We are a consumer brand selling outdoor camera gear, and we have our products made under contract. We want a GPS flying-wing drone for hobby users who film landscapes and find a multicopter's flights too short.

1. Span 1150 mm. Take-off mass 750 g with its own camera; no other payload.
2. 39 minutes of flight on one charge, at a mean draw of 45 W. The pack is 11.1 V and charges on our present charger through an XT30 plug.
3. One adult launches it by throwing, with 7 N of static thrust. It lands on its belly on grass, and the propeller must survive that.
4. It must hold 3 g turns and stay fully controllable up to 20 m/s.
5. It finds its own position and heading. Control and live video reach 400 m on the licence-free 2.4 and 5.8 GHz bands.
6. The user takes it apart for the car without tools, into pieces no longer than 800 mm, and changes the battery by hand.
7. Whatever comes apart for the car is also sold as a spare, and must fit any aircraft with no adjustment to the joint.
8. Use is outdoors at 0 to 40 °C, in full sun and on damp grass, but not in rain.
9. The battery's enclosure must meet UL 94 V-0.
10. 10,000 a year, at no more than 95 US dollars each ex works, boxed with one battery.
11. The maker is a contract manufacturer of hobby and toy aircraft. It has circuit board assembly, injection moulding, vacuum forming, steam-chest foam moulding, CNC turning and milling, laser cutting, and a hand lay-up room. Its regular suppliers cover die casting, blow moulding, wire forming, stamping, composite tube, motors, servos, radio modules and battery cells.

**Design reasoning**

**What the air and the throw ask**

- Weight is 0.75 × 9.81 = 7.4 N. In a 3 g turn that is 22 N; I give each outer wing 9 N and the body the rest.
- The span allows about 0.28 m² of wing. At a lift coefficient of 0.8 it flies from √(2 × 7.4 / (1.225 × 0.28 × 0.8)) = 7.3 m/s, which a throw can give.
- Energy: 45 W × 0.65 h = 29 Wh.

**Layout choices**

| Question | Taken | Rejected, and why |
|---|---|---|
| Motor | Pusher at the tail | Nose motor: a 194 mm disc turns in front of the camera |
| Propeller | Two folding blades | Fixed: its tip reaches 97 − 36 = 61 mm below the belly |
| Wing | Two plug-in panels, about 690 mm corner to corner | One piece: 1150 mm against 800 |
| Wing build | Ribbed foam shells | Solid foam: about 1.5 L a wing at the foam line's 150 g/L is 450 g a pair. Vacuum-formed skins: 5600 cm² × 0.08 cm × 1.05 = 470 g for the aircraft. Hand lay-up: too much labour for 95 dollars |
| Elevon hinge | Polyester tape | Moulded foam web: the line fills nothing under 3 mm, too stiff for a small servo |

**Wings that come off**

Each wing is a 3 mm shell with ribs 60 to 76 mm apart outboard of the rods, closed by a glued lower skin. A 5 × 1.2 mm carbon strip runs from the root to near the tip.

Two carbon tubes, 8 × 6 and 6 × 4 mm, stand 53 mm apart and slide about 60 mm into carbon sleeves across the body. Lift acts 174 mm outboard of the rear sleeve's mouth and 15 mm behind the rear tube. The rear tube can therefore carry 9 × 68 / 53 = 11.5 N, while the front one holds down 2.5 N. That puts 11.5 × 174 / 17.0 mm³ = 118 MPa in the rear tube at worst, and carbon tube takes several hundred.

One moulding, the wing latch, spaces both rods and the servo plug. The frame spaces the sleeves, so the joint's spacing never depends on foam. Two prongs snap behind a keeper and let go at an estimated 20 to 40 N.

**Elevon torque**

At 20 m/s the pressure is 245 Pa. On an elevon 290 mm long with a mean chord of 63 mm, at a moment coefficient of 0.2, the air asks about 55 N mm. The tape adds about 20.

The servo has an 11 mm arm, and the horn's eye stands about 22 mm from the hinge. At full up travel the levers are 8.4 and 18.1 mm, so the servo gives 75 × 8.4 / 18.1 = 35 N mm. Even if the full 75 acted at mid-stroke it would give 39. A 9 g servo is rated at 45 and stalls at 135. Travel is 40° at the elevon for 81° at the arm.

**Thrust and the folding propeller**

Ideal power for 7 N from a 194 mm disc is 69 W. At 60% efficiency the shaft needs 115 W, or 0.10 N m at 11,000 rpm. A 2212 outrunner at 1250 rpm/V gives 7.6 mN m per ampere, so 14 A less 0.5 A idle gives 0.10 N m. It drives directly, with no reducer. Launch uses all of it; the continuous rating is 0.065 N m.

Thrust passes from the spindle's face into the motor's bell and the rear one of its two 683 bearings, then through a glass-filled nylon cradle to the frame. With the windings shorted the propeller stops and the air folds the blades aft, within about 20 mm of the shaft line and so above the belly.

At the throw this disc passes the hand that held the belly. The flight board must therefore keep the motor stopped until an accelerometer, which the model still lacks, has felt the throw's push, and for 0.3 s after the push ends. If it feels the hand brake the swing instead, the motor stays stopped until the next throw. At 7.3 m/s the aircraft covers 2.2 m in 0.3 s. The disc starts about 0.17 m behind the hand, so it is then 2.0 m past the point of release, further than an arm follows. Even with no lift the aircraft would sink only 9.81 × 0.3² / 2 = 0.44 m before the motor starts. The delay, and the height it costs, have to be tested.

**One frame for the heavy things**

An ABS tray carries battery, both boards and motor, and has saddles for the wing sleeves. Three 2700 mAh cells hold 11.1 × 2.7 = 30 Wh. The pack is only 84 mm long and sits at the nose to balance the tail motor. I estimate balance 240 mm behind the nose, 16 mm ahead of neutral, to be tested. The middle of the foam skins lies about 80 mm further aft, so taking 110 g out of them, as the mass demands, moves the balance 110 × 80 / 750 = 12 mm forward; balance and elevon trim have to be tested with that foam.

**Pieces**

| Pieces | Material | Process, and what it asks |
|---|---|---|
| Body halves, wings, wing skins, elevons | Bead foam | Steam moulding: walls of 3 mm or more, blunt edges, draft |
| Canopy, camera surround, servo covers, pitot tube | ASA, for sun | Injection moulding |
| Frame, keepers, servo trays, canopy strike, body cups and sockets | ABS | Injection moulding; plugs through the floor form the battery lips |
| Wing latches | PC-ABS | Injection moulding; slides core the eyes |
| Battery case and lid | PC-ABS V0 | Injection moulding, ultrasonic weld |
| Motor mount, hub, blades | PA6-GF30 | Injection moulding; blades gated at the root so fibres run along them |
| Horns, clevises | PA6 | Injection moulding; clevises tapped |
| Power button | Clear PC | Injection moulding |
| Spindle | Aluminium 7075-T6 | Turned, milled, anodised |
| Pushrods | Stainless 304 | Bent wire, rolled thread |
| Flight board, speed controller | FR4 | Etched, reflowed |

At 10,000 a year the moulds pay. Motor, servos, cells, camera, GPS, video module, carbon, connectors and screws are bought.

**Wiring and air**

The battery's leads run through the XT30 connector to the speed controller behind it, and three phase leads continue to the motor. The compass sits over 70 mm from the battery leads. Both aerials stand upright, to reach all round. Each servo lead parts at a plug in the wing root, which mates as the wing slides on. A hose joins the pitot tube to the flight board. Two belly ramps admit cooling air, which leaves at the tail.

**Assembly and service**

1. Glue cups and camera surround into the lower body, and screw in the camera.
2. Build the frame with boards, sleeves and motor. Glue the keepers into the lower body, then the frame.
3. Add pitot tube, radio modules and aerials; close the upper body with four screws from below.
4. Build each wing: strip, latch with rods, tape, elevon, servo tray, skin, servo, cover.
5. Push on the wings, then fit propeller, battery and canopy.

The four screws give access to motor and boards, and two screws to each servo. The battery is set down, slid 13 mm forward under four lips and held by a pawl.

**Check against the brief**

The model doesn't yet have the two changes needed before release: its foam is still the 150 g/L grade, and its flight board has a gyroscope but no accelerometer to hold the motor at the throw.

- Span 1150 mm: met, with the winglets reaching about 575 mm to each side.
- Mass 750 g: missed. My estimate is about 860 g, because the foam weighs 150 g/L even as shells. Before release a lighter bead grade must take out 110 g: the 3 mm skins alone are 5600 cm² × 0.3 cm = 1.7 L, so 85 g/L saves 1.7 × 65 = 110 g. Whether it fills such walls, and leaves the wings stiff enough, has to be tried.
- 39 minutes: missed at that mass. 30 Wh / 45 W is 40 minutes at 750 g, with almost no reserve, so even then the time has to be proved in flight. At 860 g power rises to about 45 × (860 / 750)^1.5 = 55 W, or 33 minutes. If the lighter bead fails, the question for the buyer is whether 860 g and 33 minutes will do.
- 11.1 V, XT30: met, by 3 × 3.7 V and the plug on the pack's leads. Charging on the present charger: to be tested. It must stop at 3 × 4.2 = 12.6 V and work without a balance lead, since the pack balances its own cells.
- 7 N thrust: to be tested; there is no torque in hand.
- Throw, belly landing, propeller survival: to be tested, the throw only once trials with the propeller off, braked swings among them, show that the motor waits for it. The blades must have time to fold.
- 3 g turns: to be tested. The rods hold, also at 860 g; the glued foam needs a load test.
- Control at 20 m/s: to be tested; calculated servo torque is 39 N mm against 45.
- Position, heading and 400 m range: to be tested.
- Pieces under 800 mm: met, about 690.
- No tools for wings and battery: to be tested. Nothing there calls for a tool, but the pulls that open wing latch and canopy catch are estimates that depend on friction. Both are ramps, which a hard landing may also open.
- Spares with no adjustment to the joint: to be tested on first mouldings, against 0.2 mm of rod clearance.
- 0 to 40 °C, sun, damp: to be tested.
- V-0 enclosure: to be tested at the 1 mm wall.
- Motor vibration: the mount's first mode is estimated at 200 Hz or more against 183 Hz at full speed. That is close, and to be tested.
- 95 dollars: not costed; prices for all pieces, labour, box and battery have to be added up before release. Moulded foam, tape hinges, stock servos and stock carbon serve it.

design.py (build123d, millimetres) builds the pieces and their assembly, and ends with product, the parts list, where each made piece names the folder of its shop programs. Its other words: bodies: what moves as one, the first standing still; joins: how the copies of a body hold; joints: a tree, each at 0 in the pose drawn; holds_by: the pair that keeps a setting, or hand, or load; stops: copies that meet at the end of a range; loops: pins that close a linkage; cables: drawn only; order: each copy with the way it comes from, and how far; show: about six seconds of the product at work; yearly: how many are made in a year; spec: the ratings, loads, sizes and flows of such a product; turn: leaves its place by turning; drives: what moves each axis; tools: tool points with their payload; balances: it walks, flies, swims or balances. Part 1 of 3:

FILE: design.py
"""GPS flying wing of 1150 mm span. x runs along the left wing, y aft from the nose, z up from the belly."""

import math
from functools import cache
from itertools import accumulate

from build123d import *


# ---------------------------------------------------------------- Skin
LIFT = 59
SPLIT = 36  # height of the body's parting, the root chord and the thrust line
EDGE = 3.3  # trailing edges are blunt so that the foam fills them
DRAFT = 1
# Sections from the centre line to the winglet: leading edge, trailing edge, lean, run (above 1 the section goes on as a flat tail),
# then for the top and for the underside: height, place of the crest, fullness in front
RIBS = [
    ((0, -1, 36), (0, 325, 36), 0, 1, (69, 0.6, 1.8, 0.58), (36, 0.37, 3.2, 0.55)),
    ((18, 2, 36), (18, 328, 36), 0, 1, (66, 0.61, 1.85, 0.6), (34, 0.36, 3.1, 0.58)),
    ((34, 14, 36), (34, 338, 36), 0, 1, (59, 0.58, 1.9, 0.75), (30, 0.34, 2.9, 0.7)),
    ((48, 32, 36), (48, 352, 36), 0, 1, (47, 0.52, 1.95, 1.25), (25, 0.31, 2.8, 1)),
    ((64, 53, 36), (64, 375, 36), 0, 1, (33, 0.43, 2, 1.65), (19, 0.3, 2.5, 1.3)),
    ((84, 72, 36), (84, 405, 36), 0, 1.05, (25, 0.34, 2, 1.7), (14, 0.28, 2.2, 1.7)),
    ((112, 94, 36), (112, 422, 34), 0, 1.15, (23, 0.3, 2, 1.7), (12, 0.27, 2, 2)),
    ((170, 135, 39), (170, 438, 34), 0, 1.18, (21, 0.29, 2, 1.6), (11, 0.27, 2, 2)),
    ((230, 177, 42), (230, 455, 37), 0, 1.1, (19, 0.29, 2, 1.5), (10, 0.27, 2, 2)),
    ((370, 274, 51), (370, 493, 48), 0, 1, (14, 0.29, 2, 1.5), (8, 0.27, 2, 2)),
    ((496, 362, 58), (504, 529, 59), 3, 1, (10, 0.29, 2, 1.5), (6, 0.27, 2, 2)),
    ((512, 375, 62), (530, 538, 61), 25, 1, (9, 0.29, 2, 1.5), (6, 0.27, 2, 1.8)),
    ((525, 394, 75), (545, 543, 76), 55, 1, (7, 0.29, 2, 1.5), (5, 0.27, 2, 1.6)),
    ((536, 423, 99), (556, 557, 104), 68, 1, (7, 0.32, 2, 1.2), (3.5, 0.27, 2, 1.4)),
    ((549, 472, 151), (576, 590, 154), 68, 1, (10, 0.5, 2, 0.8), (2.5, 0.27, 2, 1.4))]
BODY_HALF, PANEL_START = 112, 78  # body and wing panel are lofted past the seam
SEAM_X, SEAM_Y, SEAM_TOE, SEAM_GAP = 106, 100, 5.5, 0.2
SCALLOP = [(40, 330), (62, 330), (85, 333), (100, 342), (112, 357), (124, 378), (135, 403), (145, 432), (152, 457), (157, 472),
           (163, 478), (175, 481), (186, 482), (193, 476), (201, 466), (213, 459), (230, 456), (260, 463)]
SCALLOP_BEVEL, SCALLOP_ROUND, SCALLOP_REACH = 1.6, 3, 36  # run a rise, radius at the edge, height to each side
WINGLET_TOP = [(440, 124), (459, 135), (477, 141), (502, 144), (540, 146), (575, 147), (586, 145), (592, 136)]
# Motor pod: y, floor of the trough, ridge x and z, shoulder x and z, half width, keel
POD = [(225, 90, 15, 88, 36, 76, 40, 13), (250, 96, 15, 95, 42, 84, 47, 11), (270, 94, 18, 93, 45, 82, 50, 10), (287, 80, 25, 87, 46, 76, 50, 10),
       (305, 66, 30, 79, 47, 69, 50, 10), (333, 53, 36, 70, 47, 61, 49, 10), (357, 46, 39, 62, 46, 54, 48, 13), (378, 42, 40, 56, 45, 49, 47, 19),
       (389, 41, 40, 52, 44, 46, 46, 25), (395, 40, 40, 46, 43, 42, 45, 30)]
DOME = [(266, 48, 12, 18), (283, 49, 17, 20), (300, 45, 22, 22), (330, 37, 26, 23), (360, 29, 26, 23), (378, 24, 23, 22), (388, 19, 19, 19), (395, 13, 13, 13)]  # y, height, half width, depth
TAIL_Y = 393
CANOPY = [(0, 20), (17, 25), (30, 36), (39, 50), (45, 68), (48, 90), (49, 112), (47, 150), (44, 194), (40, 228), (37, 245), (31, 256), (17, 260), (0, 261)]

# ---------------------------------------------------------------- Foam shells
FOAM_WALL, KEEL_WALL, LEDGE_WALL = 3, 3.6, 4.5
FOAM_RIB, FOAM_CORNER, GLUE_GAP = 3.6, 3, 0.1
BODY_ROOM = [(14, 8), (29, 18), (43, 36), (60, 58), (80, 78), (100, 94), (81, 304), (60, 298), (48, 278)]
POD_ROOM = [(246, 81, 37, 17), (275, 80, 43, 15), (305, 61, 44, 15), (330, 49, 43, 16)]  # y, roof, half width, floor
VAULT, VAULT_WALL = (315, 82, 38), 6  # y, width and length of the hollow under dome and cheeks, and the foam over it
CHEEK_POCKET = (34, 356, 15, 34, 11, 7)  # x, y, width, length, height, depth
BULKHEADS = (62, 112, 167, 222)
PEGS, PEG_D, PEG_H = [(92, 182), (-92, 182)], 5, 3.5
BODY_SCREWS = [(way * x, y) for x, y in ((54, 62), (37, 383)) for way in (1, -1)]  # the upper body comes off for motor and boards
CUP_D, CUP_H, CUP_FLOOR, WELL_D, SOCKET_D, SOCKET_H = 9, 5, 1.5, 5.6, 6, 7
INLET_X, INLET_Y, INLET_W, INLET_Z, INLET_DRAFT = 40, (66, 126), (9, 20), (9, 21), 4  # ramps in the belly that end in mouths facing forward: front and rear
AIR_EXIT = (0, 375, 16, 18)  # under the motor: x, y, width, length
MOUNT_ROOM, MOUNT_ROOM_H, TAIL_BED = (44, 49), 17, 306  # width and length over the motor mount; from where the frame's tail lies on foam
MOTOR_BORE, BELL_BORE, OUTLET_D = 36, 32, 22
WINDOW = [(80, 80), (502, 376), (506, 475), (237, 368), (226, 394), (150, 394), (128, 346), (105, 315), (80, 306)]  # the wing's lower skin
LEDGE, SKIN_GAP, ROOT_RIB = 3.5, 0.2, 6.5
WING_RIBS = [(186, 6), *((x, FOAM_RIB) for x in (262, 322, 385, 445))]  # x, thickness
ROD_BED, ROD_BLOCK = 0.65, 21  # width of the web over each rod and the ridge under it, in diameters; length of the block round its end
STRIP_FROM, STRIP_TO, STRIP_H, STRIP_T, STRIP_WEB = Vector(102, 176, 38.8), Vector(495, 402, 58.5), 5, 1.2, 3.8  # from the root rib over the front rod to the tip
LEAD_WAYS = [(186, 249), (262, 304)]  # notches for the servo lead

# ---------------------------------------------------------------- Wing joint
JOINERS = [(222, 8), (275, 6)]  # y, diameter
ROD_FROM, ROD_LENGTH, ROD_WALL, SLEEVE_PLAY, SLEEVE_WALL = 30, 160, 1, 0.2, 0.9
LATCH_X, LATCH_Y = 92, (JOINERS[0][0] + JOINERS[1][0]) / 2
PLUG_L, PLUG_W, PLUG_H, PLUG_PITCH, PIN_L, PIN_W = 14, 7.8, 2.6, 2.54, 6, 0.64  # three-pin servo connector, 2.54 mm pitch
KEEPER_AT, KEEPER_L, KEEPER_HALF, KEEPER_FOOT, KEEPER_DROP, KEEPER_ARM = -11, 16, 6, 1.5, 6.4, 7
PLUG_FACE = -2.6  # the plug stops short of its socket, so that only the latch sets how far the wing goes on
PRONG_T, PRONG_H, PRONG_BARB, PRONG_RETURN, PRONG_GAP, PRONG_ROOT, PRONG_WAY = 2.4, 6, 1.3, 60, 0.05, 2, 23
YOKE_X, YOKE_T, EYE_L, EYE_WALL = 3.4, 2.6, 5, 1.3

# ---------------------------------------------------------------- Elevons
HINGE_IN, HINGE_OUT = Vector(246, 380, 49.5), Vector(517, 487, 65.5)
ELEVON_CHORDS, ELEVON_DEPTHS, ELEVON_SKEWS = (80, 46), (15, 8.5), (11, 21.5)  # inner and outer end
ELEVON_EDGE, ELEVON_GAP, HINGE_GAP = 3.1, 1, 0.6
ELEVON_FLAT, ELEVON_KNEE = 0.5, 4.5  # the hollow underside's knee: share of the chord, and depth at the inner end
ELEVON_SET, ELEVON_TRIM, ELEVON_THROW = -2.4, 5, 20  # slope of its top as it stands, how far above that it trims for level flight, throw from there
WING_BEVEL, ELEVON_BEVEL = 14, 19  # the V groove under the hinge
TAPE_T, TAPE_LEAF, TAPE_MARGIN = 0.04, 7, 6
TAPE_LAND, LAND_RUNOUT = 6, 20  # slopes of the wing's top under the tape and ahead of it
LINK_X, SERVO_Y, SERVO_Z, SERVO_ARM, ARM_SET = 60, -55, -8.5, 11, -10  # from the hinge's inner end
HORN_Y, HORN_Z, HORN_T, HORN_W, HORN_FOOT, HORN_TONGUE, HORN_SINK = 4, -21.5, 2, 10, (9, 29), 4, 0.8
SERVO_L, SERVO_W, SERVO_H, SERVO_LUGS, SERVO_AXIS, ARM_T = 22.8, 11.6, 26.5, 32.7, 5.8, 1.5  # 9 g micro servo
LUG_DEPTH, LUG_T, SERVO_SQUEEZE = 9.5, 2, 0.3  # the lugs' middle below the case's top; the foam presses the servo on its cover
TRAY_X, TRAY_T, TRAY_BOSS = (-7, 3.5), 1.2, (-3.55, 13.95)  # from the lugs' middle
INLINE_X, INLINE_Y = LINK_X - 36, SERVO_Y - 11  # where the servo's own lead is plugged in
WIRE_D, WIRE_BEND, WIRE_JOG, WIRE_STUB, WIRE_THREAD, WIRE_THREAD_D = 1.4, 1.5, 2.3, 2.4, 10, 1.6
RETAINER_D, RETAINER_T, RETAINER_BITE = 4, 0.7, 0.09
CLEVIS_L, CLEVIS_W, CLEVIS_H, CLEVIS_SLOT, CLEVIS_GRIP, CLEVIS_SCREW = 15, 6, 4.2, 6, 6, 1.6
COVER_X, COVER_Y, COVER_T = (LINK_X - 41, LINK_X + 8), (SERVO_Y - 26, SERVO_Y + 15), 1.2

# ---------------------------------------------------------------- Canopy, button, camera, pitot tube
CANOPY_WALL, CANOPY_GAP, CANOPY_LEDGE = 1.1, 0.4, 5
TONGUE_W, TONGUE_Z, TONGUE_L, TAB_T = 10, 54, 4, 1.3
CATCH_W, CATCH_Z, CATCH_BARB, CATCH_RETURN, CATCH_RIB = 14, 74, 1.5, 60, (22, 4)  # its ribs: length, depth
POST_X, POST_Y, POST_H, POST_LEAN, POST_PLAY = 10.2, -8, 6, 8, 0.1  # the strike's posts, which set the canopy lengthwise
STRIKE_W, STRIKE_L, STRIKE_H, STRIKE_T, STRIKE_Z = 24, 9, 10, 1.5, 80
GRIP_W, GRIP_REACH, GRIP_Z = 26, 3.5, 90.5  # the groove for a fingernail behind the canopy
CANOPY_VENTS, CANOPY_VENT_D = [(32, 50), (35, 54)], 1.6
BUTTON_Y, BUTTON_Z, BUTTON_L, BUTTON_W, BUTTON_H = 294, 82.5, 12, 8, 5
BUTTON_STEM, BUTTON_BORE, BUTTON_SKIRT, BUTTON_TRAVEL, BUTTON_GAP = 5.7, 3, 7, 0.25, 0.3
SWITCH_W, SWITCH_H, SWITCH_STEM, SWITCH_STEM_H = 6, 3.6, 3.5, 3.9  # 6 x 6 tactile switch
CAMERA_AT, CAMERA_TILT, BEZEL_W, BEZEL_H, BEZEL_DEPTH, BEZEL_WALL, BEZEL_PROUD = (0, 2, 22), 25, 28, 15, 13, 1.4, 1.2
LENS_D, CAMERA_BOARD, CAMERA_DEPTH, CAMERA_SCREWS = 8, 25, 22, 10.3
PITOT_X, PITOT_Y, PITOT_D, PITOT_L, PITOT_COLLAR, PITOT_BARB, HOSE_D = -90, 73, 7, 22, (15, 2, 10), 7, 5  # collar: place, width, diameter

# ---------------------------------------------------------------- Centre frame and what it carries
FRAME_Z, FRAME_HALF, FRAME_FROM, FRAME_TO, FRAME_FLOOR, FRAME_WALL, FRAME_SIDE, FRAME_BEAM = 20, 22, 28.7, 353, 1.3, 1.5, 9, 13
BAY_HALF, BAY_TO, BAY_TAPER = 24, 136, 10  # the frame is wider round the battery
FRAME_WINDOWS = [(0, 58, 33, 46), (9, 107, 15, 40), (0, 183, 32, 46), (0, 247, 30, 56), (0, 297, 30, 32), (0, 335, 20, 26)]  # x, y, width, length
BOSS_D, PILOT_D, PILOT_DEPTH, SCREW_D, SCREW_HOLE, BOARD_CORNER = 4.6, 1.75, 8, 2.2, 2.4, 2
BATTERY_Y, BATTERY_L, BATTERY_W, BATTERY_H, CASE_WALL = 72.5, 84, 40, 40, 1  # short and far forward, so that the wing balances 240 behind the nose
CELL_L, CELL_W, CELL_T, CELL_BED, LEAD_D, LEAD_PITCH = 75, 36, 11.5, 2.2, 2.8, 5  # the cells have room over them to swell
EAR_Y, EAR_L, EAR_OUT, EAR_T, BATTERY_PLAY, BATTERY_SLIDE = 28, 8, 2.2, 1.8, 0.3, 13  # it is set down so far aft, and slid forward under four lips
GUIDE_FLARE, GUIDE_H = 2.5, 12
PAWL_X, PAWL_W, PAWL_ROOT, PAWL_PAD, PAWL_H, PAWL_SLOT, PAWL_PLAY = -10.5, 14, 28, 26, 2, 1.2, 0.1  # the tongue in the floor that rises behind the battery: length before and behind its catch
HANDLE_W, HANDLE_H, HANDLE_T = 22, 9, 1.2
WELD_RIDGE_H, WELD_RIDGE_W = 0.3, 0.6
NOTCH_W, NOTCH_L, NOTCH_Y = 10, 5, 36  # for the grommet of the battery's leads
XT_X, XT_Y, XT_Z, XT_W, XT_T, XT_H = 8, 139, 28, 10.2, 5.2, 12  # XT30 battery connector
FLIGHT_Y, FLIGHT_Z, FLIGHT_W, FLIGHT_L, FLIGHT_T = 273, 46, 46, 54, 1.2
FLIGHT_HOLES, DAMPER_WAIST, DAMPER_D, DAMPER_H = [(x, y) for x in (-19, 19) for y in (-22, 22)], 4.4, 6, 1.5
EYELET_D, EYELET_FLANGE = 3, 0.3
ESC_Y, ESC_Z, ESC_W, ESC_L, ESC_T, BULLET_H = 183, 26, 32, 62, 1.2, 7
ESC_HOLES = [(x, y) for x in (-12.5, 12.5) for y in (-27.5, 27.5)]
WIFI_X, WIFI_Y, WIFI_W, WIFI_L, MODULE_T = 60, 94, 30, 36, 1
GPS_X, GPS_Y, GPS_W, GPS_L, GPS_PAD = -62, 96, 24, 44, 12  # the compass lies over 60 from the battery's leads
FLIGHT_PLUGS = {"esc": (9.7, 22), "left": (19, -11), "right": (-19, -11), "gps": (-7.5, -23), "video": (7, -23), "aerial": (-20, -1.5), "air": (-11, 2)}
ESC_PADS = {"plus": (5, -27.5), "minus": (-5, -27.5), "A": (-6, 28), "B": (0, 28), "C": (6, 28), "lead": (12.5, 3.8)}
AERIAL_D, AERIAL_Z, AERIAL_L, VIDEO_AERIAL_L, AERIAL_PAD = 3, 28, 62, 28, 10  # both stand upright, so that they reach all round
AERIALS = [(-34, 176), (WIFI_X, WIFI_Y + (WIFI_L + 1 + GPS_PAD) / 2)]  # control, video

# ---------------------------------------------------------------- Propeller drive
MOTOR_Y, MOTOR_D, MOTOR_L, SHAFT_D, SHAFT_OUT, SHAFT_FLAT = 357, 27.5, 27, 3, 11, 1.2  # 2212 outrunner
MOTOR_HOLES = [(9.5, 0), (0, 8), (-9.5, 0), (0, -8)]  # M3 on the 16 x 19 mm cross
BEARING_D, BEARING_W, BEARING_SPAN, BEARING_PRESS = 7, 3, 18, 0.006  # 683, its outer ring pressed into the stator
SHAFT_PLAY, SHAFT_LEAD, END_PLAY = 0.01, 0.3, 0.1  # the ground shaft slides through both inner rings
CLIP_GROOVE, CLIP_D, CLIP_T, CLIP_MOUTH, CLIP_PLAY = 1.9, 4.5, 0.5, 1.6, 0.05  # DIN 6799, it bears on the inner ring only
MOUNT_HALF, MOUNT_T, GUSSET_T = 14.5, 3.2, 1.8
FOOT_X, FOOT_Y, FOOT_Z, FOOT_T, FOOT_W = 16.9, (320, 349.5), 28, 2, 7.4
FOOT_SCREWS = [(way * FOOT_X, y) for y in FOOT_Y for way in (1, -1)]
PROP_Y, PROP_TURN, PROP_SHAFT, PROP_PITCH, PROP_FLATS, PROP_STUD, PROP_THREAD = 410, 12, 5, 0.8, 4, 16.5, 11
SPINDLE_D, COLLAR_D, COLLAR_L, SPINDLE_BORE, SPINDLE_DRILL, SPINDLE_BREAK = 8, 11, 10, 12, 2.8, 0.3
SET_SCREW_D, SET_SCREW_L, SET_SCREW_AT = 3, 4, 5
HUB_FRONT, HUB_BACK, HUB_HALF, HUB_W, PIVOT_X, PIVOT_D = -4.5, 3, 13.5, 10.4, 9.5, 2
ROOT_W, ROOT_R, ROOT_END, ROOT_PLAY, BLADE_FOLD = 6, 2.5, 15, 0.3, 90
RELIEF_W, RELIEF_DEPTH = 2.4, 0.7  # a groove in each fork clears the stub of the gate on the blade's root
# Blade: radius, leading edge, trailing edge, pitch angle, thickness
BLADE = [(13.5, -2.5, 2.5, 0, 4.2), (15.5, -2.7, 2.9, 3, 4.2), (19, -4.5, 7, 22, 3.6), (25, -6.5, 12, 31, 3), (32, -7, 14, 31, 2.6), (45, -7.5, 12, 26, 2.2),
         (65, -6.5, 8.5, 20, 1.7), (85, -4.5, 5.5, 16, 1.3), (93, -3, 4, 15, 1.1), (97, -0.5, 3, 14, 1)]
BLADE_CAMBER, BLADE_SHANK = 0.05, (6, 15)  # camber as a share of the chord; from the pivot, where the oval shank becomes an aerofoil
BLADE_EDGE = 0.8  # the trailing edge is as thin as the mould fills


def sin(degrees):
    return math.sin(math.radians(degrees))


def cos(degrees):
    return math.cos(math.radians(degrees))


def tan(degrees):
    return math.tan(math.radians(degrees))


ON_FLOOR = (Align.CENTER, Align.CENTER, Align.MIN)
HANGING = (Align.CENTER, Align.CENTER, Align.MAX)
HINGE_AXIS, HINGE_LENGTH = (HINGE_OUT - HINGE_IN).normalized(), (HINGE_OUT - HINGE_IN).length
HINGE = Plane(HINGE_IN, HINGE_AXIS, (Vector(0, 0, 1) - HINGE_AXIS * HINGE_AXIS.Z).normalized())  # x along the left hinge, y aft
STRIP_AXIS = (STRIP_TO - STRIP_FROM).normalized()
STRIP = Plane(STRIP_FROM, STRIP_AXIS, (Vector(0, 0, 1) - STRIP_AXIS * STRIP_AXIS.Z).normalized())
CAMERA = Plane(CAMERA_AT, (1, 0, 0), (0, -cos(CAMERA_TILT), -sin(CAMERA_TILT)))  # z along the line of sight
DECK = FRAME_Z + FRAME_FLOOR
HORN_EYE = Vector(0, HORN_Y, HORN_Z).rotate(Axis.X, ELEVON_SET)
ARM_EYE = Vector(0, SERVO_Y + SERVO_ARM * sin(ARM_SET), SERVO_Z - SERVO_ARM * cos(ARM_SET))
LINK_LENGTH = (HORN_EYE - ARM_EYE).length
LINK_SLOPE = math.degrees(math.asin((HORN_EYE - ARM_EYE).Z / LINK_LENGTH))
PUSHROD_L = LINK_LENGTH - CLEVIS_L + CLEVIS_GRIP
ARM_X = LINK_X - WIRE_JOG
SERVO_X = ARM_X - ARM_T / 2 - 2  # top of the servo's case
SERVO_MIDDLE, SERVO_FLOOR = SERVO_Y + SERVO_AXIS - SERVO_L / 2, SERVO_Z + SERVO_W / 2
COVER_SCREWS = [(SERVO_X - LUG_DEPTH + TRAY_BOSS[0], SERVO_MIDDLE + way * TRAY_BOSS[1]) for way in (1, -1)]
STRIKE_Y = CANOPY[-1][1] + 1
BUTTON_FOOT = FLIGHT_Z + FLIGHT_T + SWITCH_H + 1 - BUTTON_Z
SPINDLE_SEAT = PROP_Y + HUB_FRONT - MOTOR_Y - MOTOR_L  # from the motor's bell to the hub


def seam_x(y):
    return SEAM_X - (y - SEAM_Y) * tan(SEAM_TOE)


def sleeve_d(rod_d):
    return rod_d + SLEEVE_PLAY + 2 * SLEEVE_WALL


def steps(first, last, count):
    return [first + (last - first) * k / (count - 1) for k in range(count)]


def eased(rows, at):
    """A function that runs smoothly through rows of numbers, given at the places "at", and never overshoots them."""
    rates = [[(v - u) / (q - p) for u, v in zip(a, b)] for a, b, p, q in zip(rows, rows[1:], at, at[1:])]
    slopes = [rates[0], *([2 * p * q / (p + q) if p * q > 0 else 0 for p, q in zip(a, b)] for a, b in zip(rates, rates[1:])), rates[-1]]

    def row(s):
        k = min(max(sum(p <= s for p in at) - 1, 0), len(at) - 2)
        h = at[k + 1] - at[k]
        t = (s - at[k]) / h
        return [(1 + 2 * t) * (1 - t) ** 2 * a + t * (1 - t) ** 2 * h * p + t * t * (3 - 2 * t) * b + t * t * (t - 1) * h * q
                for a, b, p, q in zip(rows[k], rows[k + 1], slopes[k], slopes[k + 1])]
    return row


def evenly(rows, count):
    """The rows again at even steps, as a loft wants them."""
    at = [0, *accumulate(math.dist(a, b) for a, b in zip(rows, rows[1:]))]
    return [eased(rows, at)(s) for s in steps(0, at[-1], count)]


def both_sides(half):
    """The closed outline of which half is the left side."""
    return [*half, *((-x, y) for x, y in half[::-1] if x)]


def inset(points, by):
    """An anticlockwise outline moved inward."""
    corners, moved = [Vector(p) for p in points], []
    for a, b, c in zip(corners[-1:] + corners, corners, corners[1:] + corners[:1]):
        p, q = ((v.normalized()).rotate(Axis.Z, 90) for v in (b - a, c - b))
        moved.append(tuple(b + (p + q) * (by / (1 + p.dot(q))))[:2])
    return moved


def block(x, y, z):
    """A box between three pairs of limits."""
    return Solid.make_box(x[1] - x[0], y[1] - y[0], z[1] - z[0], Plane((x[0], y[0], z[0])))


def prism(points, z0, z1, taper=DRAFT, corner=0):
    """A drafted prism with that outline at z0, which narrows toward z1."""
    with BuildSketch(Plane.XY.offset(z0)) as outline:
        Polygon(*points, align=None)
        if corner:
            fillet(outline.vertices(), corner)
    return tapered(outline.sketch, z1 - z0, taper)[0]


def tapered(sketch, rise, taper=DRAFT):
    """A drafted prism on each face of a level sketch."""
    faces = [f if f.normal_at().Z * rise > 0 else -f for f in sketch.faces()]
    return [Solid.extrude_taper(f, (0, 0, rise), taper) if taper else Solid.extrude(f, (0, 0, rise)) for f in faces]


def oblong(x, y, width, length):
    return [(x - width / 2, y - length / 2), (x + width / 2, y - length / 2), (x + width / 2, y + length / 2), (x - width / 2, y + length / 2)]


def fin(profile, at, thickness, across="x"):
    """An upright plate with that profile (y, z), or (x, z) if it is thin across y, which gets thinner away from its first point."""
    def side(way):
        spots = [(at + way * (thickness / 2 - abs(z - profile[0][1]) * tan(0.6)), u, z) for u, z in profile]
        return Wire.make_polygon(spots if across == "x" else [(u, v, z) for v, u, z in spots])
    return Solid.make_loft([side(1), side(-1)], ruled=True)


def rod(d, start, end):
    way = Vector(end) - Vector(start)
    return Solid.make_cylinder(d / 2, way.length, Plane(start, z_dir=way))


def lowest(shape):
    return shape.solids().sort_by(lambda s: s.center().Z)[0]


# ================================================================ Skin
RIB_ROWS = [(*nose, *tail, lean, run, *top, *bottom) for nose, tail, lean, run, top, bottom in RIBS]
RIB_AT = [0, *accumulate(math.hypot(b[0] + b[3] - a[0] - a[3], b[2] + b[5] - a[2] - a[5]) / 2 for a, b in zip(RIB_ROWS, RIB_ROWS[1:]))]
rib_row = eased([(-RIB_ROWS[1][0], *RIB_ROWS[1][1:3], -RIB_ROWS[1][3], *RIB_ROWS[1][4:]), *RIB_ROWS], [-RIB_AT[1], *RIB_AT])
CHORD_SPOTS = [(1 - cos(t)) / (1 - cos(126)) for t in steps(0, 126, 15)]  # close together at the leading edge
PANEL_STATIONS = steps(PANEL_START, RIB_AT[-1], 44)


def rise(u, height, crest, front, back):
    """How far the skin stands off the chord line at the fraction u of the chord."""
    swell = (1 - (1 - u / crest) ** 2) ** (1 / front) if u < crest else (1 - min((u - crest) / (1 - crest), 1) ** 2) ** back
    return EDGE / 2 * math.sqrt(1 - max(1 - 4 * u, 0) ** 2) + (height - EDGE / 2) * swell


def rib(s):
    """The aerofoil at the distance s from the centre line."""
    row = rib_row(abs(s))
    nose, tail = (Vector(math.copysign(p[0], s), p[1], p[2]) for p in (row[:3], row[3:6]))
    up, spots = Vector(-sin(row[6]), 0, cos(row[6])), [row[7] * u for u in CHORD_SPOTS]
    points = [nose + (tail - nose) * u + up * rise(u, *row[8:12]) for u in spots[:0:-1]] + [nose + (tail - nose) * u - up * rise(u, *row[12:]) for u in spots]
    return Wire([Edge.make_spline(points, parameters=list(range(len(points)))), Edge.make_line(points[-1], points[0])])


def body_height(x, y, side):
    """How far the body's top (side 1) or belly (side -1) stands off the parting."""
    row = rib_row(abs(x))
    return rise(max((y - row[1]) / (row[4] - row[1]), 0), *(row[8:12] if side > 0 else row[12:]))


@cache
def hump():
    """The centre body, blended into both wing roots."""
    return Solid.make_loft([rib(s) for s in steps(-BODY_HALF, BODY_HALF, 29)])


@cache
def lining(side, wall_middle, wall_outboard, half=BODY_HALF):
    """All that lies more than a wall inside the body's top (side 1) or belly (side -1)."""
    def section(x):
        row, points = rib_row(abs(x)), []
        wall = wall_outboard + (wall_middle - wall_outboard) * min(max((68 - abs(x)) / 14, 0), 1)
        for y in (row[1] + (row[4] - row[1]) * 0.9 * u for u in CHORD_SPOTS):
            slope = math.hypot(body_height(x + 1, y, side) - body_height(x - 1, y, side), body_height(x, y + 1, side) - body_height(x, y - 1, side)) / 2
            points.append(Vector(x, y, SPLIT + side * (body_height(x, y, side) - wall * min(math.hypot(1, slope), 2.4))))
        corners = [points[-1], Vector(x, points[-1].Y, SPLIT - side * 30), Vector(x, points[0].Y, SPLIT - side * 30), points[0]]
        return Wire([Edge.make_spline(points, parameters=list(range(len(points)))), *(Edge.make_line(p, q) for p, q in zip(corners, corners[1:]))])
    return Solid.make_loft([section(x) for x in steps(-half, half, half // 4 + 1)])


@cache
def panel():
    """The left wing from inside the seam to above the winglet."""
    return Solid.make_loft([rib(s) for s in PANEL_STATIONS])


def ring(y, top, side, bottom):
    """A smooth closed section across the thrust line, steered by the points (x, z) of its left side from the top down."""
    poles = [(0, y, bottom), *((x, y, z) for x, z in side[::-1]), (0, y, top), *((-x, y, z) for x, z in side), (0, y, bottom)]
    return Wire([Edge.make_bspline(poles, [0, 0, 0, *range(len(poles) - 2), *[len(poles) - 3] * 3], 3)])


def oval(y, top, half, bottom, full):
    """A ring that is widest at the parting; full runs from 0.45 for an ellipse to 0.7 for a rounded square."""
    high, low = top - SPLIT, SPLIT - bottom
    upright = min(high, low) / 5
    side = [(half * full / 2, top), (half * (0.55 + full / 2), SPLIT + high * (0.55 + full / 2)), (half, SPLIT + upright), (half, SPLIT),
            (half, SPLIT - upright), (half * (0.55 + full / 2), SPLIT - low * (0.55 + full / 2)), (half * full / 2, bottom)]
    return ring(y, top, side, bottom)


@cache
def pod():
    """The two cheeks beside the motor and the trough between them."""
    def section(y, floor, ridge_x, ridge_z, shoulder_x, shoulder_z, half, keel):
        upright = (SPLIT - keel) / 4
        side = [(ridge_x - 12, floor), (ridge_x - 5, ridge_z), (ridge_x + 1, ridge_z + 1), (shoulder_x, shoulder_z), (half, SPLIT + upright), (half, SPLIT),
                (half, SPLIT - upright), (half - 7, keel + upright / 2), (half / 2, keel)]
        return ring(y, floor, side, keel)
    return Solid.make_loft([section(*row) for row in evenly(POD, 19)])


@cache
def dome():
    """The cowl over the motor."""
    return Solid.make_loft([oval(y, SPLIT + high, half, SPLIT - low, 0.47) for y, high, half, low in evenly(DOME, 16)])


@cache
def scallop():
    """The air behind the left trailing edge, from the pod round the rearward point, with the edge's bevel."""
    def outline(dz):
        back = SCALLOP_BEVEL * (SCALLOP_ROUND - math.hypot(dz, SCALLOP_ROUND))
        points = [Vector(x, y + back, SPLIT + dz) for x, y in SCALLOP]
        corners = [points[-1], Vector(points[-1].X, 560, SPLIT + dz), Vector(points[0].X, 560, SPLIT + dz), points[0]]
        return Wire([Edge.make_spline(points), *(Edge.make_line(p, q) for p, q in zip(corners, corners[1:]))])
    return Solid.make_loft([outline(dz) for dz in steps(-SCALLOP_REACH, SCALLOP_REACH, 19)])


@cache
def fuselage():
    with BuildPart() as skin:
        add(hump())
        add([scallop(), scallop().mirror(Plane.YZ)], mode=Mode.SUBTRACT)
        add(pod())
        add(dome())
    return skin.part


@cache
def body_blank(side):
    """The solid upper (1) or lower (-1) half between the wing seams."""
    plan = both_sides([(seam_x(-20), -20), (seam_x(TAIL_Y), TAIL_Y)])
    with BuildPart() as half:
        add(fuselage())
        add(prism(plan, SPLIT, SPLIT + side * 80), mode=Mode.INTERSECT)
    return half.part


@cache
def canopy_prism(by):
    """The canopy's outline, moved inward, as a column that opens upward."""
    def outline(z):
        return Wire([Edge.make_spline([(x, y, z) for x, y in inset(both_sides(CANOPY), by + (80 - z) * tan(DRAFT))], periodic=True)])
    return Solid.make_loft([outline(45), outline(115)], ruled=True)


def canopy_lining():
    return lining(1, CANOPY_WALL, CANOPY_WALL, 64)


# ================================================================ Body
def tab_y(front):
    """Where the canopy's rim crosses the centre line."""
    return CANOPY[0][1] + 0.3 if front else CANOPY[-1][1] + 0.3


def room_plan(side):
    """The hollow of a body half as it lies on the parting, with what stands in it."""
    with BuildSketch(Plane.XY.offset(SPLIT - side)) as plan:
        Polygon(*both_sides(BODY_ROOM), align=None)
        with Locations((PITOT_X - 4, PITOT_Y + 3)):
            Rectangle(24, 2 * PITOT_L - 8, mode=Mode.SUBTRACT)
        with Locations(*((math.copysign(abs(x) + 5, x), y) for x, y in PEGS)):
            Rectangle(22, 12, mode=Mode.SUBTRACT)
        with Locations(*((math.copysign(abs(x) + 4, x), y - 4) for x, y in BODY_SCREWS[:2])):
            Rectangle(CUP_D + 14, CUP_D + 14, mode=Mode.SUBTRACT)
        if side < 0:
            with Locations(*((x, y + end * (length + 1) / 2) for x, y, length in ((GPS_X, GPS_Y, GPS_L), (WIFI_X, WIFI_Y, WIFI_L)) for end in (1, -1))):
                Rectangle(GPS_PAD, GPS_PAD, mode=Mode.SUBTRACT)
            with Locations(AERIALS[0]):
                Rectangle(AERIAL_PAD, AERIAL_PAD, align=(Align.CENTER, Align.MAX), mode=Mode.SUBTRACT)
            # Keel, which carries the belly on the frame
            with Locations((0, (BULKHEADS[0] + BULKHEADS[-1]) / 2)):
                Rectangle(FOAM_RIB, BULKHEADS[-1] - BULKHEADS[0], mode=Mode.SUBTRACT)
            with Locations(*((0, y) for y in BULKHEADS)):
                Rectangle(2 * BODY_HALF, FOAM_RIB, mode=Mode.SUBTRACT)
            with Locations((LATCH_X, LATCH_Y), (-LATCH_X, LATCH_Y)):
                Rectangle(40, PRONG_WAY - 3, mode=Mode.SUBTRACT)
    return plan.sketch


@cache
def shared_ways():
    """Rooms that both body halves share: the pod's tunnel, the motor bore, and the seats of sleeves and pitot tube."""
    with BuildPart() as bore:
        with BuildSketch(Plane.XY.offset(SPLIT)):
            Polygon((0, MOTOR_Y - 4), (MOTOR_BORE / 2, MOTOR_Y - 4), (MOTOR_BORE / 2, MOTOR_Y + MOTOR_L - 10), (BELL_BORE / 2, MOTOR_Y + MOTOR_L + 1), (OUTLET_D / 2, MOTOR_Y + MOTOR_L + 5),
                    (OUTLET_D / 2, TAIL_Y + 2), (0, TAIL_Y + 2), align=None)
        revolve(axis=Axis((0, 0, SPLIT), (0, 1, 0)))
    tunnel = Solid.make_loft([oval(y, roof, half, floor, 0.66) for y, roof, half, floor in evenly(POD_ROOM, 7)])
    sleeves = [rod(sleeve_d(d) + GLUE_GAP, (-BODY_HALF, y, SPLIT), (BODY_HALF, y, SPLIT)) for y, d in JOINERS]
    place, width, collar = PITOT_COLLAR
    pitot = [rod(PITOT_D + GLUE_GAP, (PITOT_X, PITOT_Y - 3, SPLIT), (PITOT_X, PITOT_Y + PITOT_L + 3, SPLIT)),
             rod(collar + GLUE_GAP, (PITOT_X, PITOT_Y + place - 0.05, SPLIT), (PITOT_X, PITOT_Y + place + width + 0.05, SPLIT)),
             rod(HOSE_D + 1, (PITOT_X, PITOT_Y + PITOT_L, SPLIT), (PITOT_X + 1.5, BULKHEADS[1] + FOAM_RIB, SPLIT))]
    return [tunnel, bore.part.solid(), *sleeves, *pitot]


def cheek_pockets(side):
    x, y, width, length, height, depth = CHEEK_POCKET
    return [prism(oblong(way * x, y, width, length), SPLIT - side, SPLIT + (height if side > 0 else -depth), 8, FOAM_CORNER) for way in (1, -1)]


def pegs(play=0):
    return [Solid.make_cone(PEG_D / 2 + play + 0.1, PEG_D / 2 + play - 0.3, PEG_H + play + 1, Plane((x, y, SPLIT - 1))) for x, y in PEGS]


def boss_seats(d, depth):
    """The seats of the body's sockets (depth above 0) or cups, which are glued in."""
    return [Plane((x, y, SPLIT), z_dir=(0, 0, depth)).location * Solid.make_cone((d + GLUE_GAP) / 2 + tan(DRAFT), (d + GLUE_GAP) / 2 - abs(depth) * tan(DRAFT), abs(depth) + 1, Plane((0, 0, -1)))
            for x, y in BODY_SCREWS]


@cache
def upper_hollows():
    """What the core forms in the upper body."""
    with BuildPart() as room:
        add(tapered(room_plan(1), 75))
        add(lining(1, LEDGE_WALL, FOAM_WALL), mode=Mode.INTERSECT)
        # Lugs for the canopy's tongue and catch
        add([prism(oblong(0, tab_y(True) - 8, TONGUE_W + 10, 18), TONGUE_Z, TONGUE_Z + 20, -3),
             prism(oblong(0, STRIKE_Y + 5, GRIP_W + 6, 26), STRIKE_Z + STRIKE_T, STRIKE_Z + 20, -3)], mode=Mode.SUBTRACT)
    latch_ways = [prism(oblong(way * LATCH_X, LATCH_Y, 24, PRONG_WAY), SPLIT - 1, SPLIT + PRONG_H / 2 + 0.5, 3) for way in (1, -1)]
    mount_room = prism(oblong(0, MOTOR_Y + 4 - MOUNT_ROOM[1] / 2, *MOUNT_ROOM), SPLIT - 1, SPLIT + MOUNT_ROOM_H, 12, FOAM_CORNER + 3)
    vault = [solid for roof in (pod(), dome()) for solid in (prism(oblong(0, *VAULT), SPLIT - 1, 90, DRAFT, FOAM_CORNER) & Pos(0, 0, -VAULT_WALL) * roof).solids()]
    return [*room.part.solids(), *shared_ways(), *vault, mount_room, *cheek_pockets(1), *latch_ways, *pegs(GLUE_GAP), *boss_seats(SOCKET_D, SOCKET_H)]


@cache
def upper_outside():
    """The upper body as the cavity forms it: canopy recess, bay opening, slots for the canopy's tabs, finger groove, the button's way."""
    with BuildPart() as recess:
        add(canopy_prism(-CANOPY_GAP))
        add(Pos(0, 0, -GLUE_GAP) * canopy_lining(), mode=Mode.SUBTRACT)
    with BuildPart() as outside:
        add(body_blank(1))
        add(recess.part, mode=Mode.SUBTRACT)
        add(canopy_prism(CANOPY_LEDGE), mode=Mode.SUBTRACT)
        add(prism(oblong(0, tab_y(True) + 4, TONGUE_W + 3, 9.8), 70, TONGUE_Z - 5), mode=Mode.SUBTRACT)
        add(prism(oblong(0, STRIKE_Y + STRIKE_T + GLUE_GAP - 7, STRIKE_W + 0.4, 14), STRIKE_Z - 2, STRIKE_Z + 25, -0.6), mode=Mode.SUBTRACT)
        add(prism(oblong(0, STRIKE_Y + GRIP_REACH - 8, GRIP_W, 16), GRIP_Z, GRIP_Z + 15, -3, FOAM_CORNER), mode=Mode.SUBTRACT)
        with BuildSketch(Plane((0, BUTTON_Y, BUTTON_Z - 25)), mode=Mode.PRIVATE) as way:
            SlotOverall(*(size + 2 * (BUTTON_GAP - 25 * tan(DRAFT)) for size in (BUTTON_L, BUTTON_W)), rotation=90)
        add(tapered(way.sketch, 35, -DRAFT), mode=Mode.SUBTRACT)
    return outside.part


def make_upper_body():
    with BuildPart() as body:
        add(upper_outside())
        add(upper_hollows(), mode=Mode.SUBTRACT)
    return body.part


def bezel_way(start, end):
    """The camera surround's way through the chin, between two depths behind its face."""
    return CAMERA.location * prism(oblong(0, 0, BEZEL_W + 0.5, BEZEL_H + 0.5), -start, -end, 0, 2.5)


def inlet_ramps(wall=0):
    """The air under both cooling ramps, or with a wall their hoods too, which are open behind."""
    (front, back), (narrow, wide), (low, high) = INLET_Y, INLET_W, INLET_Z
    roof = Plane((0, front, low + wall), (1, 0, 0), (0, low - high, back - front))
    half = [(narrow / 2 + wall, front - wall), (wide / 2 + wall, back - wall / 10)]
    plans = [[(way * INLET_X + x, y) for x, y in both_sides(half)] for way in (1, -1)]
    return [prism(plan, 0, high + 5, INLET_DRAFT).split(roof, Keep.BOTTOM) for plan in plans]


@cache
def lower_hollows():
    """What the core forms in the lower body."""
    with BuildPart() as room:
        add(tapered(room_plan(-1), -45))
        add(lining(-1, KEEL_WALL, FOAM_WALL), mode=Mode.INTERSECT)
        add(inlet_ramps(KEEL_WALL), mode=Mode.SUBTRACT)
    tunnel, *ways = shared_ways()
    tunnel -= prism(oblong(0, TAIL_BED + 20, 2 * BODY_HALF, 40), 0, FRAME_Z)
    bay, tail = BAY_HALF + GUIDE_FLARE, FRAME_HALF + 0.5
    frame_seat = prism(both_sides([(bay, FRAME_FROM - 0.7), (bay, BAY_TO), (tail, BAY_TO + 2 * BAY_TAPER), (tail, MOTOR_Y + 4)]), SPLIT + 1, FRAME_Z)
    pawl_way = prism(oblong(PAWL_X - 0.3, BULKHEADS[1], PAWL_W + 2, 3 * FOAM_RIB), FRAME_Z + 1, FRAME_Z - 2 * PAWL_H)
    keeper_seats = [prism(oblong(way * (LATCH_X + x), LATCH_Y, *size), SPLIT + 1, SPLIT - KEEPER_DROP) for way in (1, -1)
                    for x, size in ((-10, (44, PRONG_WAY)), (KEEPER_AT, (KEEPER_ARM + 1, JOINERS[1][0] - JOINERS[0][0] + 16)))]
    aerial_seats = [rod(AERIAL_D + GLUE_GAP, (x, y, AERIAL_Z - 5), (x, y, SPLIT + 1)) for x, y in AERIALS]
    return [*room.part.solids(), tunnel, *ways, *cheek_pockets(-1), frame_seat, pawl_way, *keeper_seats, *aerial_seats, *boss_seats(CUP_D, -CUP_H)]


@cache
def lower_outside():
    """The lower body as the cavity forms it: the chin's opening, the ways in and out for cooling air, and the screws' wells."""
    with BuildPart() as outside:
        add(body_blank(-1))
        add(bezel_way(-8, BEZEL_DEPTH + 1), mode=Mode.SUBTRACT)
        add([*inlet_ramps(), prism(oblong(*AIR_EXIT), 10, 24, 2, FOAM_CORNER)], mode=Mode.SUBTRACT)
        with Locations(*((*place, SPLIT - CUP_H + 1) for place in BODY_SCREWS)):
            Cone(WELL_D / 2 + 20 * tan(DRAFT), WELL_D / 2, 20, align=HANGING, mode=Mode.SUBTRACT)
    return outside.part


def make_lower_body():
    with BuildPart() as body:
        add(lower_outside())
        add(lower_hollows(), mode=Mode.SUBTRACT)
        add(pegs())
    return body.part


def make_body_cup():
    """Its top lies on the parting, and takes the screw's head from below."""
    with BuildPart() as cup:
        Cone(CUP_D / 2 - CUP_H * tan(DRAFT), CUP_D / 2, CUP_H, align=HANGING)
        with Locations((0, 0, -CUP_FLOOR)):
            Cone(WELL_D / 2 + (CUP_H - CUP_FLOOR) * tan(DRAFT), WELL_D / 2, CUP_H - CUP_FLOOR, align=HANGING, mode=Mode.SUBTRACT)
        fillet(cup.edges().filter_by_position(Axis.Z, -CUP_FLOOR - 0.01, -CUP_FLOOR + 0.01), 0.4)
        Hole(SCREW_HOLE / 2)
    return cup.part


def make_body_socket():
    """It stands on the cup, so that the screw squeezes no foam."""
    with BuildPart() as socket:
        Cone(SOCKET_D / 2, SOCKET_D / 2 - SOCKET_H * tan(DRAFT), SOCKET_H, align=ON_FLOOR)
        Cone(PILOT_D / 2 + 0.04, PILOT_D / 2 - 0.04, SOCKET_H, align=ON_FLOOR, mode=Mode.SUBTRACT)
        Cone(PILOT_D / 2 + 0.3, PILOT_D / 2, 0.3, align=ON_FLOOR, mode=Mode.SUBTRACT)
    return socket.part


# ================================================================ Wings
def on_hinge(points):
    """The plan of points that are given from the left hinge, at the servo's level."""
    return [tuple(HINGE.from_local_coords((x, y, SERVO_Z)))[:2] for x, y in points]


def cover_plan():
    return oblong(sum(COVER_X) / 2, sum(COVER_Y) / 2, COVER_X[1] - COVER_X[0], COVER_Y[1] - COVER_Y[0])


def root_air():
    """All that lies inboard of the left wing's root face, which is drafted both ways from the chord plane."""
    across = Plane((seam_x(0), 0, SPLIT), (cos(SEAM_TOE), sin(SEAM_TOE), 0), (sin(SEAM_TOE), -cos(SEAM_TOE), 0))
    with BuildPart() as air:
        with BuildSketch(across):
            Polygon((SEAM_GAP, 0), (SEAM_GAP + 40 * tan(DRAFT), 40), (-60, 40), (-60, -40), (SEAM_GAP + 40 * tan(DRAFT), -40), align=None)
        extrude(amount=-520)
    return air.part


def winglet_air():
    """All that lies above the winglet's top."""
    with BuildPart() as air:
        with BuildSketch(Plane.YZ.offset(500)):
            with BuildLine():
                Spline(*WINGLET_TOP)
                Polyline(WINGLET_TOP[-1], (650, WINGLET_TOP[-1][1]), (650, 200), (0, 200), (0, WINGLET_TOP[0][1]), WINGLET_TOP[0])
            make_face()
        extrude(amount=140)
    return air.part


def land_z(y):
    """The flat on the wing's top that takes the hinge tape."""
    return (-y - HINGE_GAP) * tan(TAPE_LAND)


def land_air():
    front = -TAPE_LEAF - 0.2
    with BuildPart() as air:
        with BuildSketch(Plane(HINGE.origin, HINGE.y_dir, HINGE_AXIS)):
            Polygon((2, land_z(2)), (2, 6), (front - (6 - land_z(front)) / tan(LAND_RUNOUT), 6), (front, land_z(front)), align=None)
        extrude(amount=HINGE_LENGTH - 2)
    return air.part.moved(Location(HINGE_AXIS))


@cache
def wing_blank():
    with BuildPart() as blank:
        add(panel())
        add(root_air(), mode=Mode.SUBTRACT)
        add(winglet_air(), mode=Mode.SUBTRACT)
        add(scallop(), mode=Mode.SUBTRACT)
        add(land_air(), mode=Mode.SUBTRACT)
    return blank.part


@cache
def wing_floor():
    """The wing raised by a wall: its underside is the top of the lower skin."""
    return Pos(0, 0.4, FOAM_WALL) * panel()


def elevon_way():
    """The cut-out for the elevon, wider below, with the wing's side of the V groove."""
    def outline(z):
        front, wide = -HINGE_GAP + z * tan(WING_BEVEL), ELEVON_GAP - z * tan(4.5)
        inner, outer = ([(x + y * tan(skew), y, z) for y in (front, 125)] for x, skew in zip((-wide, HINGE_LENGTH + wide), ELEVON_SKEWS))
        return Wire.make_polygon([inner[0], *outer, inner[1]])
    return HINGE.location * Solid.make_loft([outline(-26), outline(7)], ruled=True)


def servo_pocket(x, margin, floor):
    """A pocket between two places along the hinge, wider than the servo's lugs by a margin."""
    with BuildPart() as pocket:
        add(prism(on_hinge(oblong(sum(x) / 2, SERVO_MIDDLE, x[1] - x[0], SERVO_LUGS + 2 * margin)), 28, 56))
        split(bisect_by=HINGE.offset(floor), keep=Keep.BOTTOM)
    return pocket.part.solid()


def channel(plane, length, width):
    """A groove along the plane's x that is round on top and opens downward."""
    with BuildPart() as groove:
        with BuildSketch(Plane(plane.origin, plane.y_dir, plane.x_dir)):
            with BuildLine():
                CenterArc((0, 0), width / 2, 0, 180)
                Polyline((-width / 2, 0), (-width / 2 - 30 * tan(2), -30), (width / 2 + 30 * tan(2), -30), (width / 2, 0))
            make_face()
        extrude(amount=length)
    return groove.part.solid()

@cache
def wing_hollows():
    """What the core forms in the left wing: the bays between its ribs, the lower skin's rebate, and the seats of all that is glued in."""
    end_rib = WING_RIBS[0][0]
    along_strip = lambda points: [tuple(STRIP_TO + Vector(p).rotate(Axis.Z, math.degrees(math.atan2(STRIP_AXIS.Y, STRIP_AXIS.X))))[:2] for p in points]
    strip_run = (STRIP_TO.X - end_rib) / STRIP_AXIS.X
    # Root rib, ribs, the bed of the latch and that of the servo; a web along each rod with a block round its end, and a web along the stiffener
    walls = [[(0, 0), (seam_x(0) + ROOT_RIB, 0), (seam_x(400) + ROOT_RIB, 400), (0, 400)], *(oblong(x, 300, thickness - 0.4, 500) for x, thickness in WING_RIBS),
             oblong(LATCH_X, LATCH_Y, 2 * (YOKE_X + EYE_L + FOAM_WALL), JOINERS[1][0] - JOINERS[0][0] + 17),
             on_hinge(inset(cover_plan(), -1)),
             *(oblong(end_rib - length / 2, y, length, width) for y, d in JOINERS for length, width in ((end_rib - PANEL_START, ROD_BED * d - 0.5), (ROD_BLOCK, d + 2 * FOAM_WALL + 0.5))),
             along_strip(oblong(2 - strip_run / 2, -STRIP_WEB / 2, strip_run + 12, STRIP_WEB))]
    with BuildPart() as room:
        add(prism(inset(WINDOW, LEDGE), 20, 75))
        add([prism(wall, 20, 76, -DRAFT) for wall in walls], mode=Mode.SUBTRACT)
        add(Pos(-0.3, 0.5, -FOAM_WALL) * panel(), mode=Mode.INTERSECT)
    pockets = [servo_pocket((INLINE_X - 3, LINK_X + 4), 1.4, SERVO_FLOOR - SERVO_SQUEEZE),
               servo_pocket([SERVO_X - LUG_DEPTH + x + more for x, more in zip(TRAY_X, (-1.2, 0.6))], 1.1, SERVO_FLOOR + TRAY_T)]
    rebate = lowest(prism(WINDOW, 15, 64, 0.5) - wing_floor())
    rod_seats = [channel(Plane((seam_x(y) - 2, y, SPLIT)), ROD_FROM + ROD_LENGTH + 3 - seam_x(y), d + GLUE_GAP) for y, d in JOINERS]
    eye_seats = [channel(Plane((LATCH_X - 8, y, SPLIT)), 8 + YOKE_X + EYE_L + GLUE_GAP, d + 2 * EYE_WALL + 3 * GLUE_GAP) for y, d in JOINERS]
    latch_seats = [prism(oblong(LATCH_X, LATCH_Y, 2 * reach, width), 20, SPLIT + PRONG_H / 2 + GLUE_GAP)
                   for reach, width in ((YOKE_X + YOKE_T + 0.4, JOINERS[1][0] - JOINERS[0][0]), (PLUG_L + 2, 2 * (KEEPER_HALF + PRONG_T) + 1.2))]
    strip_seat = channel(STRIP.offset(STRIP_H / 2 - 0.1), (STRIP_TO - STRIP_FROM).length + 0.5, STRIP_T + GLUE_GAP)
    lead_ways = [channel(Plane((x - 6, y, SPLIT + 8)), 12, 5) for x, y in LEAD_WAYS]
    lead_ways.append(channel(Plane(HINGE.from_local_coords((INLINE_X + 0.3, COVER_Y[0] - 4, SERVO_FLOOR - 1)), (HINGE.y_dir.X, HINGE.y_dir.Y, 0), (0, 0, 1)), 9, 4))
    return [rebate, *room.part.solids(), elevon_way(), *pockets, *rod_seats, *eye_seats, *latch_seats, strip_seat, *lead_ways]


@cache
def make_left_wing():
    with BuildPart() as wing:
        add(wing_blank())
        add(wing_hollows(), mode=Mode.SUBTRACT)
    return wing.part


def make_right_wing():
    return mirror(make_left_wing(), Plane.YZ)


SKIN_ROOT = [(seam_x(y) + SEAM_GAP + 0.3, y) for y in (WINDOW[0][1] + 18.5, WINDOW[-1][1] + 2)]
SKIN_PLAN = [SKIN_ROOT[0], *WINDOW[1:-1], SKIN_ROOT[1]]


def skin_prism():
    """The lower skin's outline as a column."""
    return prism(inset(SKIN_PLAN, SKIN_GAP), 15, 64, 0.5)


def servo_hatch():
    return prism(on_hinge(inset(cover_plan(), -0.9)), 25, 50, 1, FOAM_CORNER)


@cache
def skin_room():
    """All that lies under the lower skin's top, with the ridges that close the rods' seats from below."""
    start, end = LATCH_X + YOKE_X + EYE_L + 1, ROD_FROM + ROD_LENGTH
    ridges = [prism(oblong((start + end) / 2, y, end - start, ROD_BED * d + 0.5), 20, SPLIT - 1) - rod(d + GLUE_GAP, (0, y, SPLIT), (end + 1, y, SPLIT)) for y, d in JOINERS]
    return lowest(skin_prism() - servo_hatch() - wing_floor()).fuse(*ridges)


@cache
def make_left_wing_skin():
    with BuildPart() as skin:
        add(skin_room())
        add(panel(), mode=Mode.INTERSECT)
    return skin.part


def make_right_wing_skin():
    return mirror(make_left_wing_skin(), Plane.YZ)


# ================================================================ Elevons and their drives (x along the hinge, y aft, top of the elevon at z = 0)
def horn_seat_z(y):
    """The elevon's underside at the horn."""
    chord, depth = (a + (b - a) * LINK_X / HINGE_LENGTH for a, b in (ELEVON_CHORDS, ELEVON_DEPTHS))
    front = HINGE_GAP + depth * tan(ELEVON_BEVEL)
    return -depth + (depth - ELEVON_KNEE) * (y - front) / (chord * ELEVON_FLAT - front)


def horn_seat():
    """The plane of the horn's foot, at the middle of the foot."""
    front, back = HORN_FOOT
    slope = Vector(0, back - front, horn_seat_z(back) - horn_seat_z(front)).normalized()
    return Plane((0, (front + back) / 2, horn_seat_z((front + back) / 2) + HORN_SINK), (1, 0, 0), Vector(1, 0, 0).cross(slope))


@cache
def make_left_elevon():
    def section(x, way, chord, depth, skew):
        profile = [(HINGE_GAP, 0), (HINGE_GAP + depth * tan(ELEVON_BEVEL), -depth), (chord * ELEVON_FLAT, -ELEVON_KNEE * (depth / ELEVON_DEPTHS[0]) ** 0.5),
                   (chord - 0.2, -ELEVON_EDGE), (chord, 0)]
        return Wire.make_polygon([(x + y * tan(skew) + way * (ELEVON_GAP - z * tan(2)), y, z) for y, z in profile])
    foot = HORN_FOOT[1] - HORN_FOOT[0]
    with BuildPart() as elevon:
        add(Solid.make_loft([section(*end) for end in zip((0, HINGE_LENGTH), (1, -1), ELEVON_CHORDS, ELEVON_DEPTHS, ELEVON_SKEWS)], ruled=True))
        seat = Pos(LINK_X, 0, 0) * horn_seat().location
        add(seat * prism(oblong(0, 0, HORN_W + 1.2, foot + 1.2), -3, 0, 8), mode=Mode.SUBTRACT)
        add(seat * prism(oblong(0, -2, HORN_T + 1.6, foot - 6.4), -0.5, HORN_TONGUE + 0.2, 10), mode=Mode.SUBTRACT)
    return elevon.part


def make_right_elevon():
    return mirror(make_left_elevon(), Plane.YZ)


def make_horn():
    """Glued into the elevon from below."""
    seat, foot = horn_seat(), HORN_FOOT[1] - HORN_FOOT[0]
    spot = lambda y, z: tuple(seat.from_local_coords((0, y, z)))[1:]
    with BuildPart() as horn:
        with BuildSketch(Plane.YZ):
            Polygon(spot(-foot / 2, -1), (HORN_Y - 1.9, HORN_Z + 2.1), (HORN_Y + 1.2, HORN_Z - 2.5), spot(foot / 2 - 3, -1), align=None)
            with Locations((HORN_Y, HORN_Z)):
                Circle(2.9)
            Polygon(spot(3 - foot / 2, -1), spot(foot / 2 - 7, -1), spot(foot / 2 - 8.5, HORN_TONGUE), spot(4.5 - foot / 2, HORN_TONGUE), align=None)
            with Locations((HORN_Y, HORN_Z)):
                Circle(CLEVIS_SCREW / 2 + 0.08, mode=Mode.SUBTRACT)
        extrude(amount=HORN_T / 2, both=True)
        with BuildSketch(Plane.YZ):
            Polygon(spot(-foot / 2, 0), spot(-foot / 2, -1.4), spot(foot / 2, -1.4), spot(foot / 2, 0), align=None)
        extrude(amount=HORN_W / 2, both=True, taper=0.6)
    return horn.part


def make_hinge_tape():
    """One tape lies over the top and takes the pushrod's force in shear; the other is folded into the V groove and sticks to it in the gap."""
    def on_flap(y, z):
        return tuple(Vector(0, y, z).rotate(Axis.X, ELEVON_SET))[1:]
    top = [(-TAPE_LEAF, land_z(-TAPE_LEAF)), (-HINGE_GAP, 0), on_flap(HINGE_GAP, 0), on_flap(TAPE_LEAF, 0)]
    wing_foot, flap_foot = (-HINGE_GAP - TAPE_LEAF * tan(WING_BEVEL), -TAPE_LEAF), on_flap(HINGE_GAP + TAPE_LEAF * tan(ELEVON_BEVEL), -TAPE_LEAF)
    with BuildPart() as tape:
        with BuildSketch(Plane.YZ):
            Polygon(*top[:2], wing_foot, (wing_foot[0] + TAPE_T, wing_foot[1]), (top[1][0] + TAPE_T, -TAPE_T), (top[2][0] - TAPE_T, top[2][1] - TAPE_T),
                    (flap_foot[0] - TAPE_T, flap_foot[1]), flap_foot, *top[2:], *((y, z + TAPE_T) for y, z in top[::-1]), align=None)
        extrude(amount=HINGE_LENGTH / 2 - TAPE_MARGIN, both=True)
    return tape.part


def make_servo_case():
    """Output along +z from the top of the gear housing; the case runs toward +x."""
    middle = SERVO_L / 2 - SERVO_AXIS
    with BuildPart() as case:
        with Locations((middle, 0, -4)):
            Box(SERVO_L, SERVO_W, SERVO_H - 4, align=HANGING)
        fillet(case.edges().filter_by(Axis.Z), 0.8)
        Cylinder(SERVO_W / 2 - 0.1, 4, align=HANGING)
        with Locations((6.4, 0, -0.4)):
            Cylinder(2.8, 3.6, align=HANGING)
        with Locations((middle, 0, -LUG_DEPTH)):
            Box(SERVO_LUGS, SERVO_W - 0.4, LUG_T)
            with GridLocations(28, 0, 2, 1):
                Cylinder(1, LUG_T, mode=Mode.SUBTRACT)
        Hole(2.45, 5)
    return case.part


def make_servo_output():
    """Splined shaft with its arm, which points along +x, and the arm's screw."""
    with BuildPart() as output:
        with Locations((0, 0, -4.9)):
            Cylinder(2.4, 5.2, align=ON_FLOOR)
        with Locations((0, 0, 0.3)):
            Cylinder(3.4, 1.7, align=ON_FLOOR)
        with BuildSketch(Plane.XY.offset(2)):
            Circle(3.4)
            Polygon((0, -3.3), (SERVO_ARM, -2), (SERVO_ARM, 2), (0, 3.3), align=None)
            with Locations((SERVO_ARM, 0)):
                Circle(2)
            with Locations(*((SERVO_ARM - 2.5 * k, 0) for k in range(3))):
                Circle(WIRE_D / 2 + 0.05, mode=Mode.SUBTRACT)
        extrude(amount=ARM_T)
        with Locations((0, 0, 2 + ARM_T)):
            Cylinder(1.9, 1, align=ON_FLOOR)
    return output.part


def add_bosses(places, floor):
    """Screw bosses from the floor up to each place, with their pilot holes."""
    add([Solid.make_cone(BOSS_D / 2 + (z - floor) * tan(0.7), BOSS_D / 2, z - floor, Plane((x, y, floor))) for x, y, z in places])
    with Locations(*places):
        Cone(PILOT_D / 2 - 0.04, PILOT_D / 2 + 0.04, PILOT_DEPTH, align=HANGING, mode=Mode.SUBTRACT)
        Cone(PILOT_D / 2, PILOT_D / 2 + 0.3, 0.3, align=HANGING, mode=Mode.SUBTRACT)


def make_servo_tray():
    """The servo lies on z = 0, each lug between a boss and a wall, and the cover is screwed on the bosses."""
    boss_x, boss_y = TRAY_BOSS
    with BuildPart() as tray:
        add(prism(oblong(sum(TRAY_X) / 2, 0, TRAY_X[1] - TRAY_X[0], SERVO_LUGS + 1), -TRAY_T, 0, 2, 1))
        add([prism(oblong((LUG_T + TRAY_T) / 2 + 0.2, way * boss_y, TRAY_T + 0.1, BOSS_D + 0.3), 0, 8, 0.6) for way in (1, -1)])
        add_bosses([(boss_x, way * boss_y, SERVO_W) for way in (1, -1)], 0)
    return tray.part
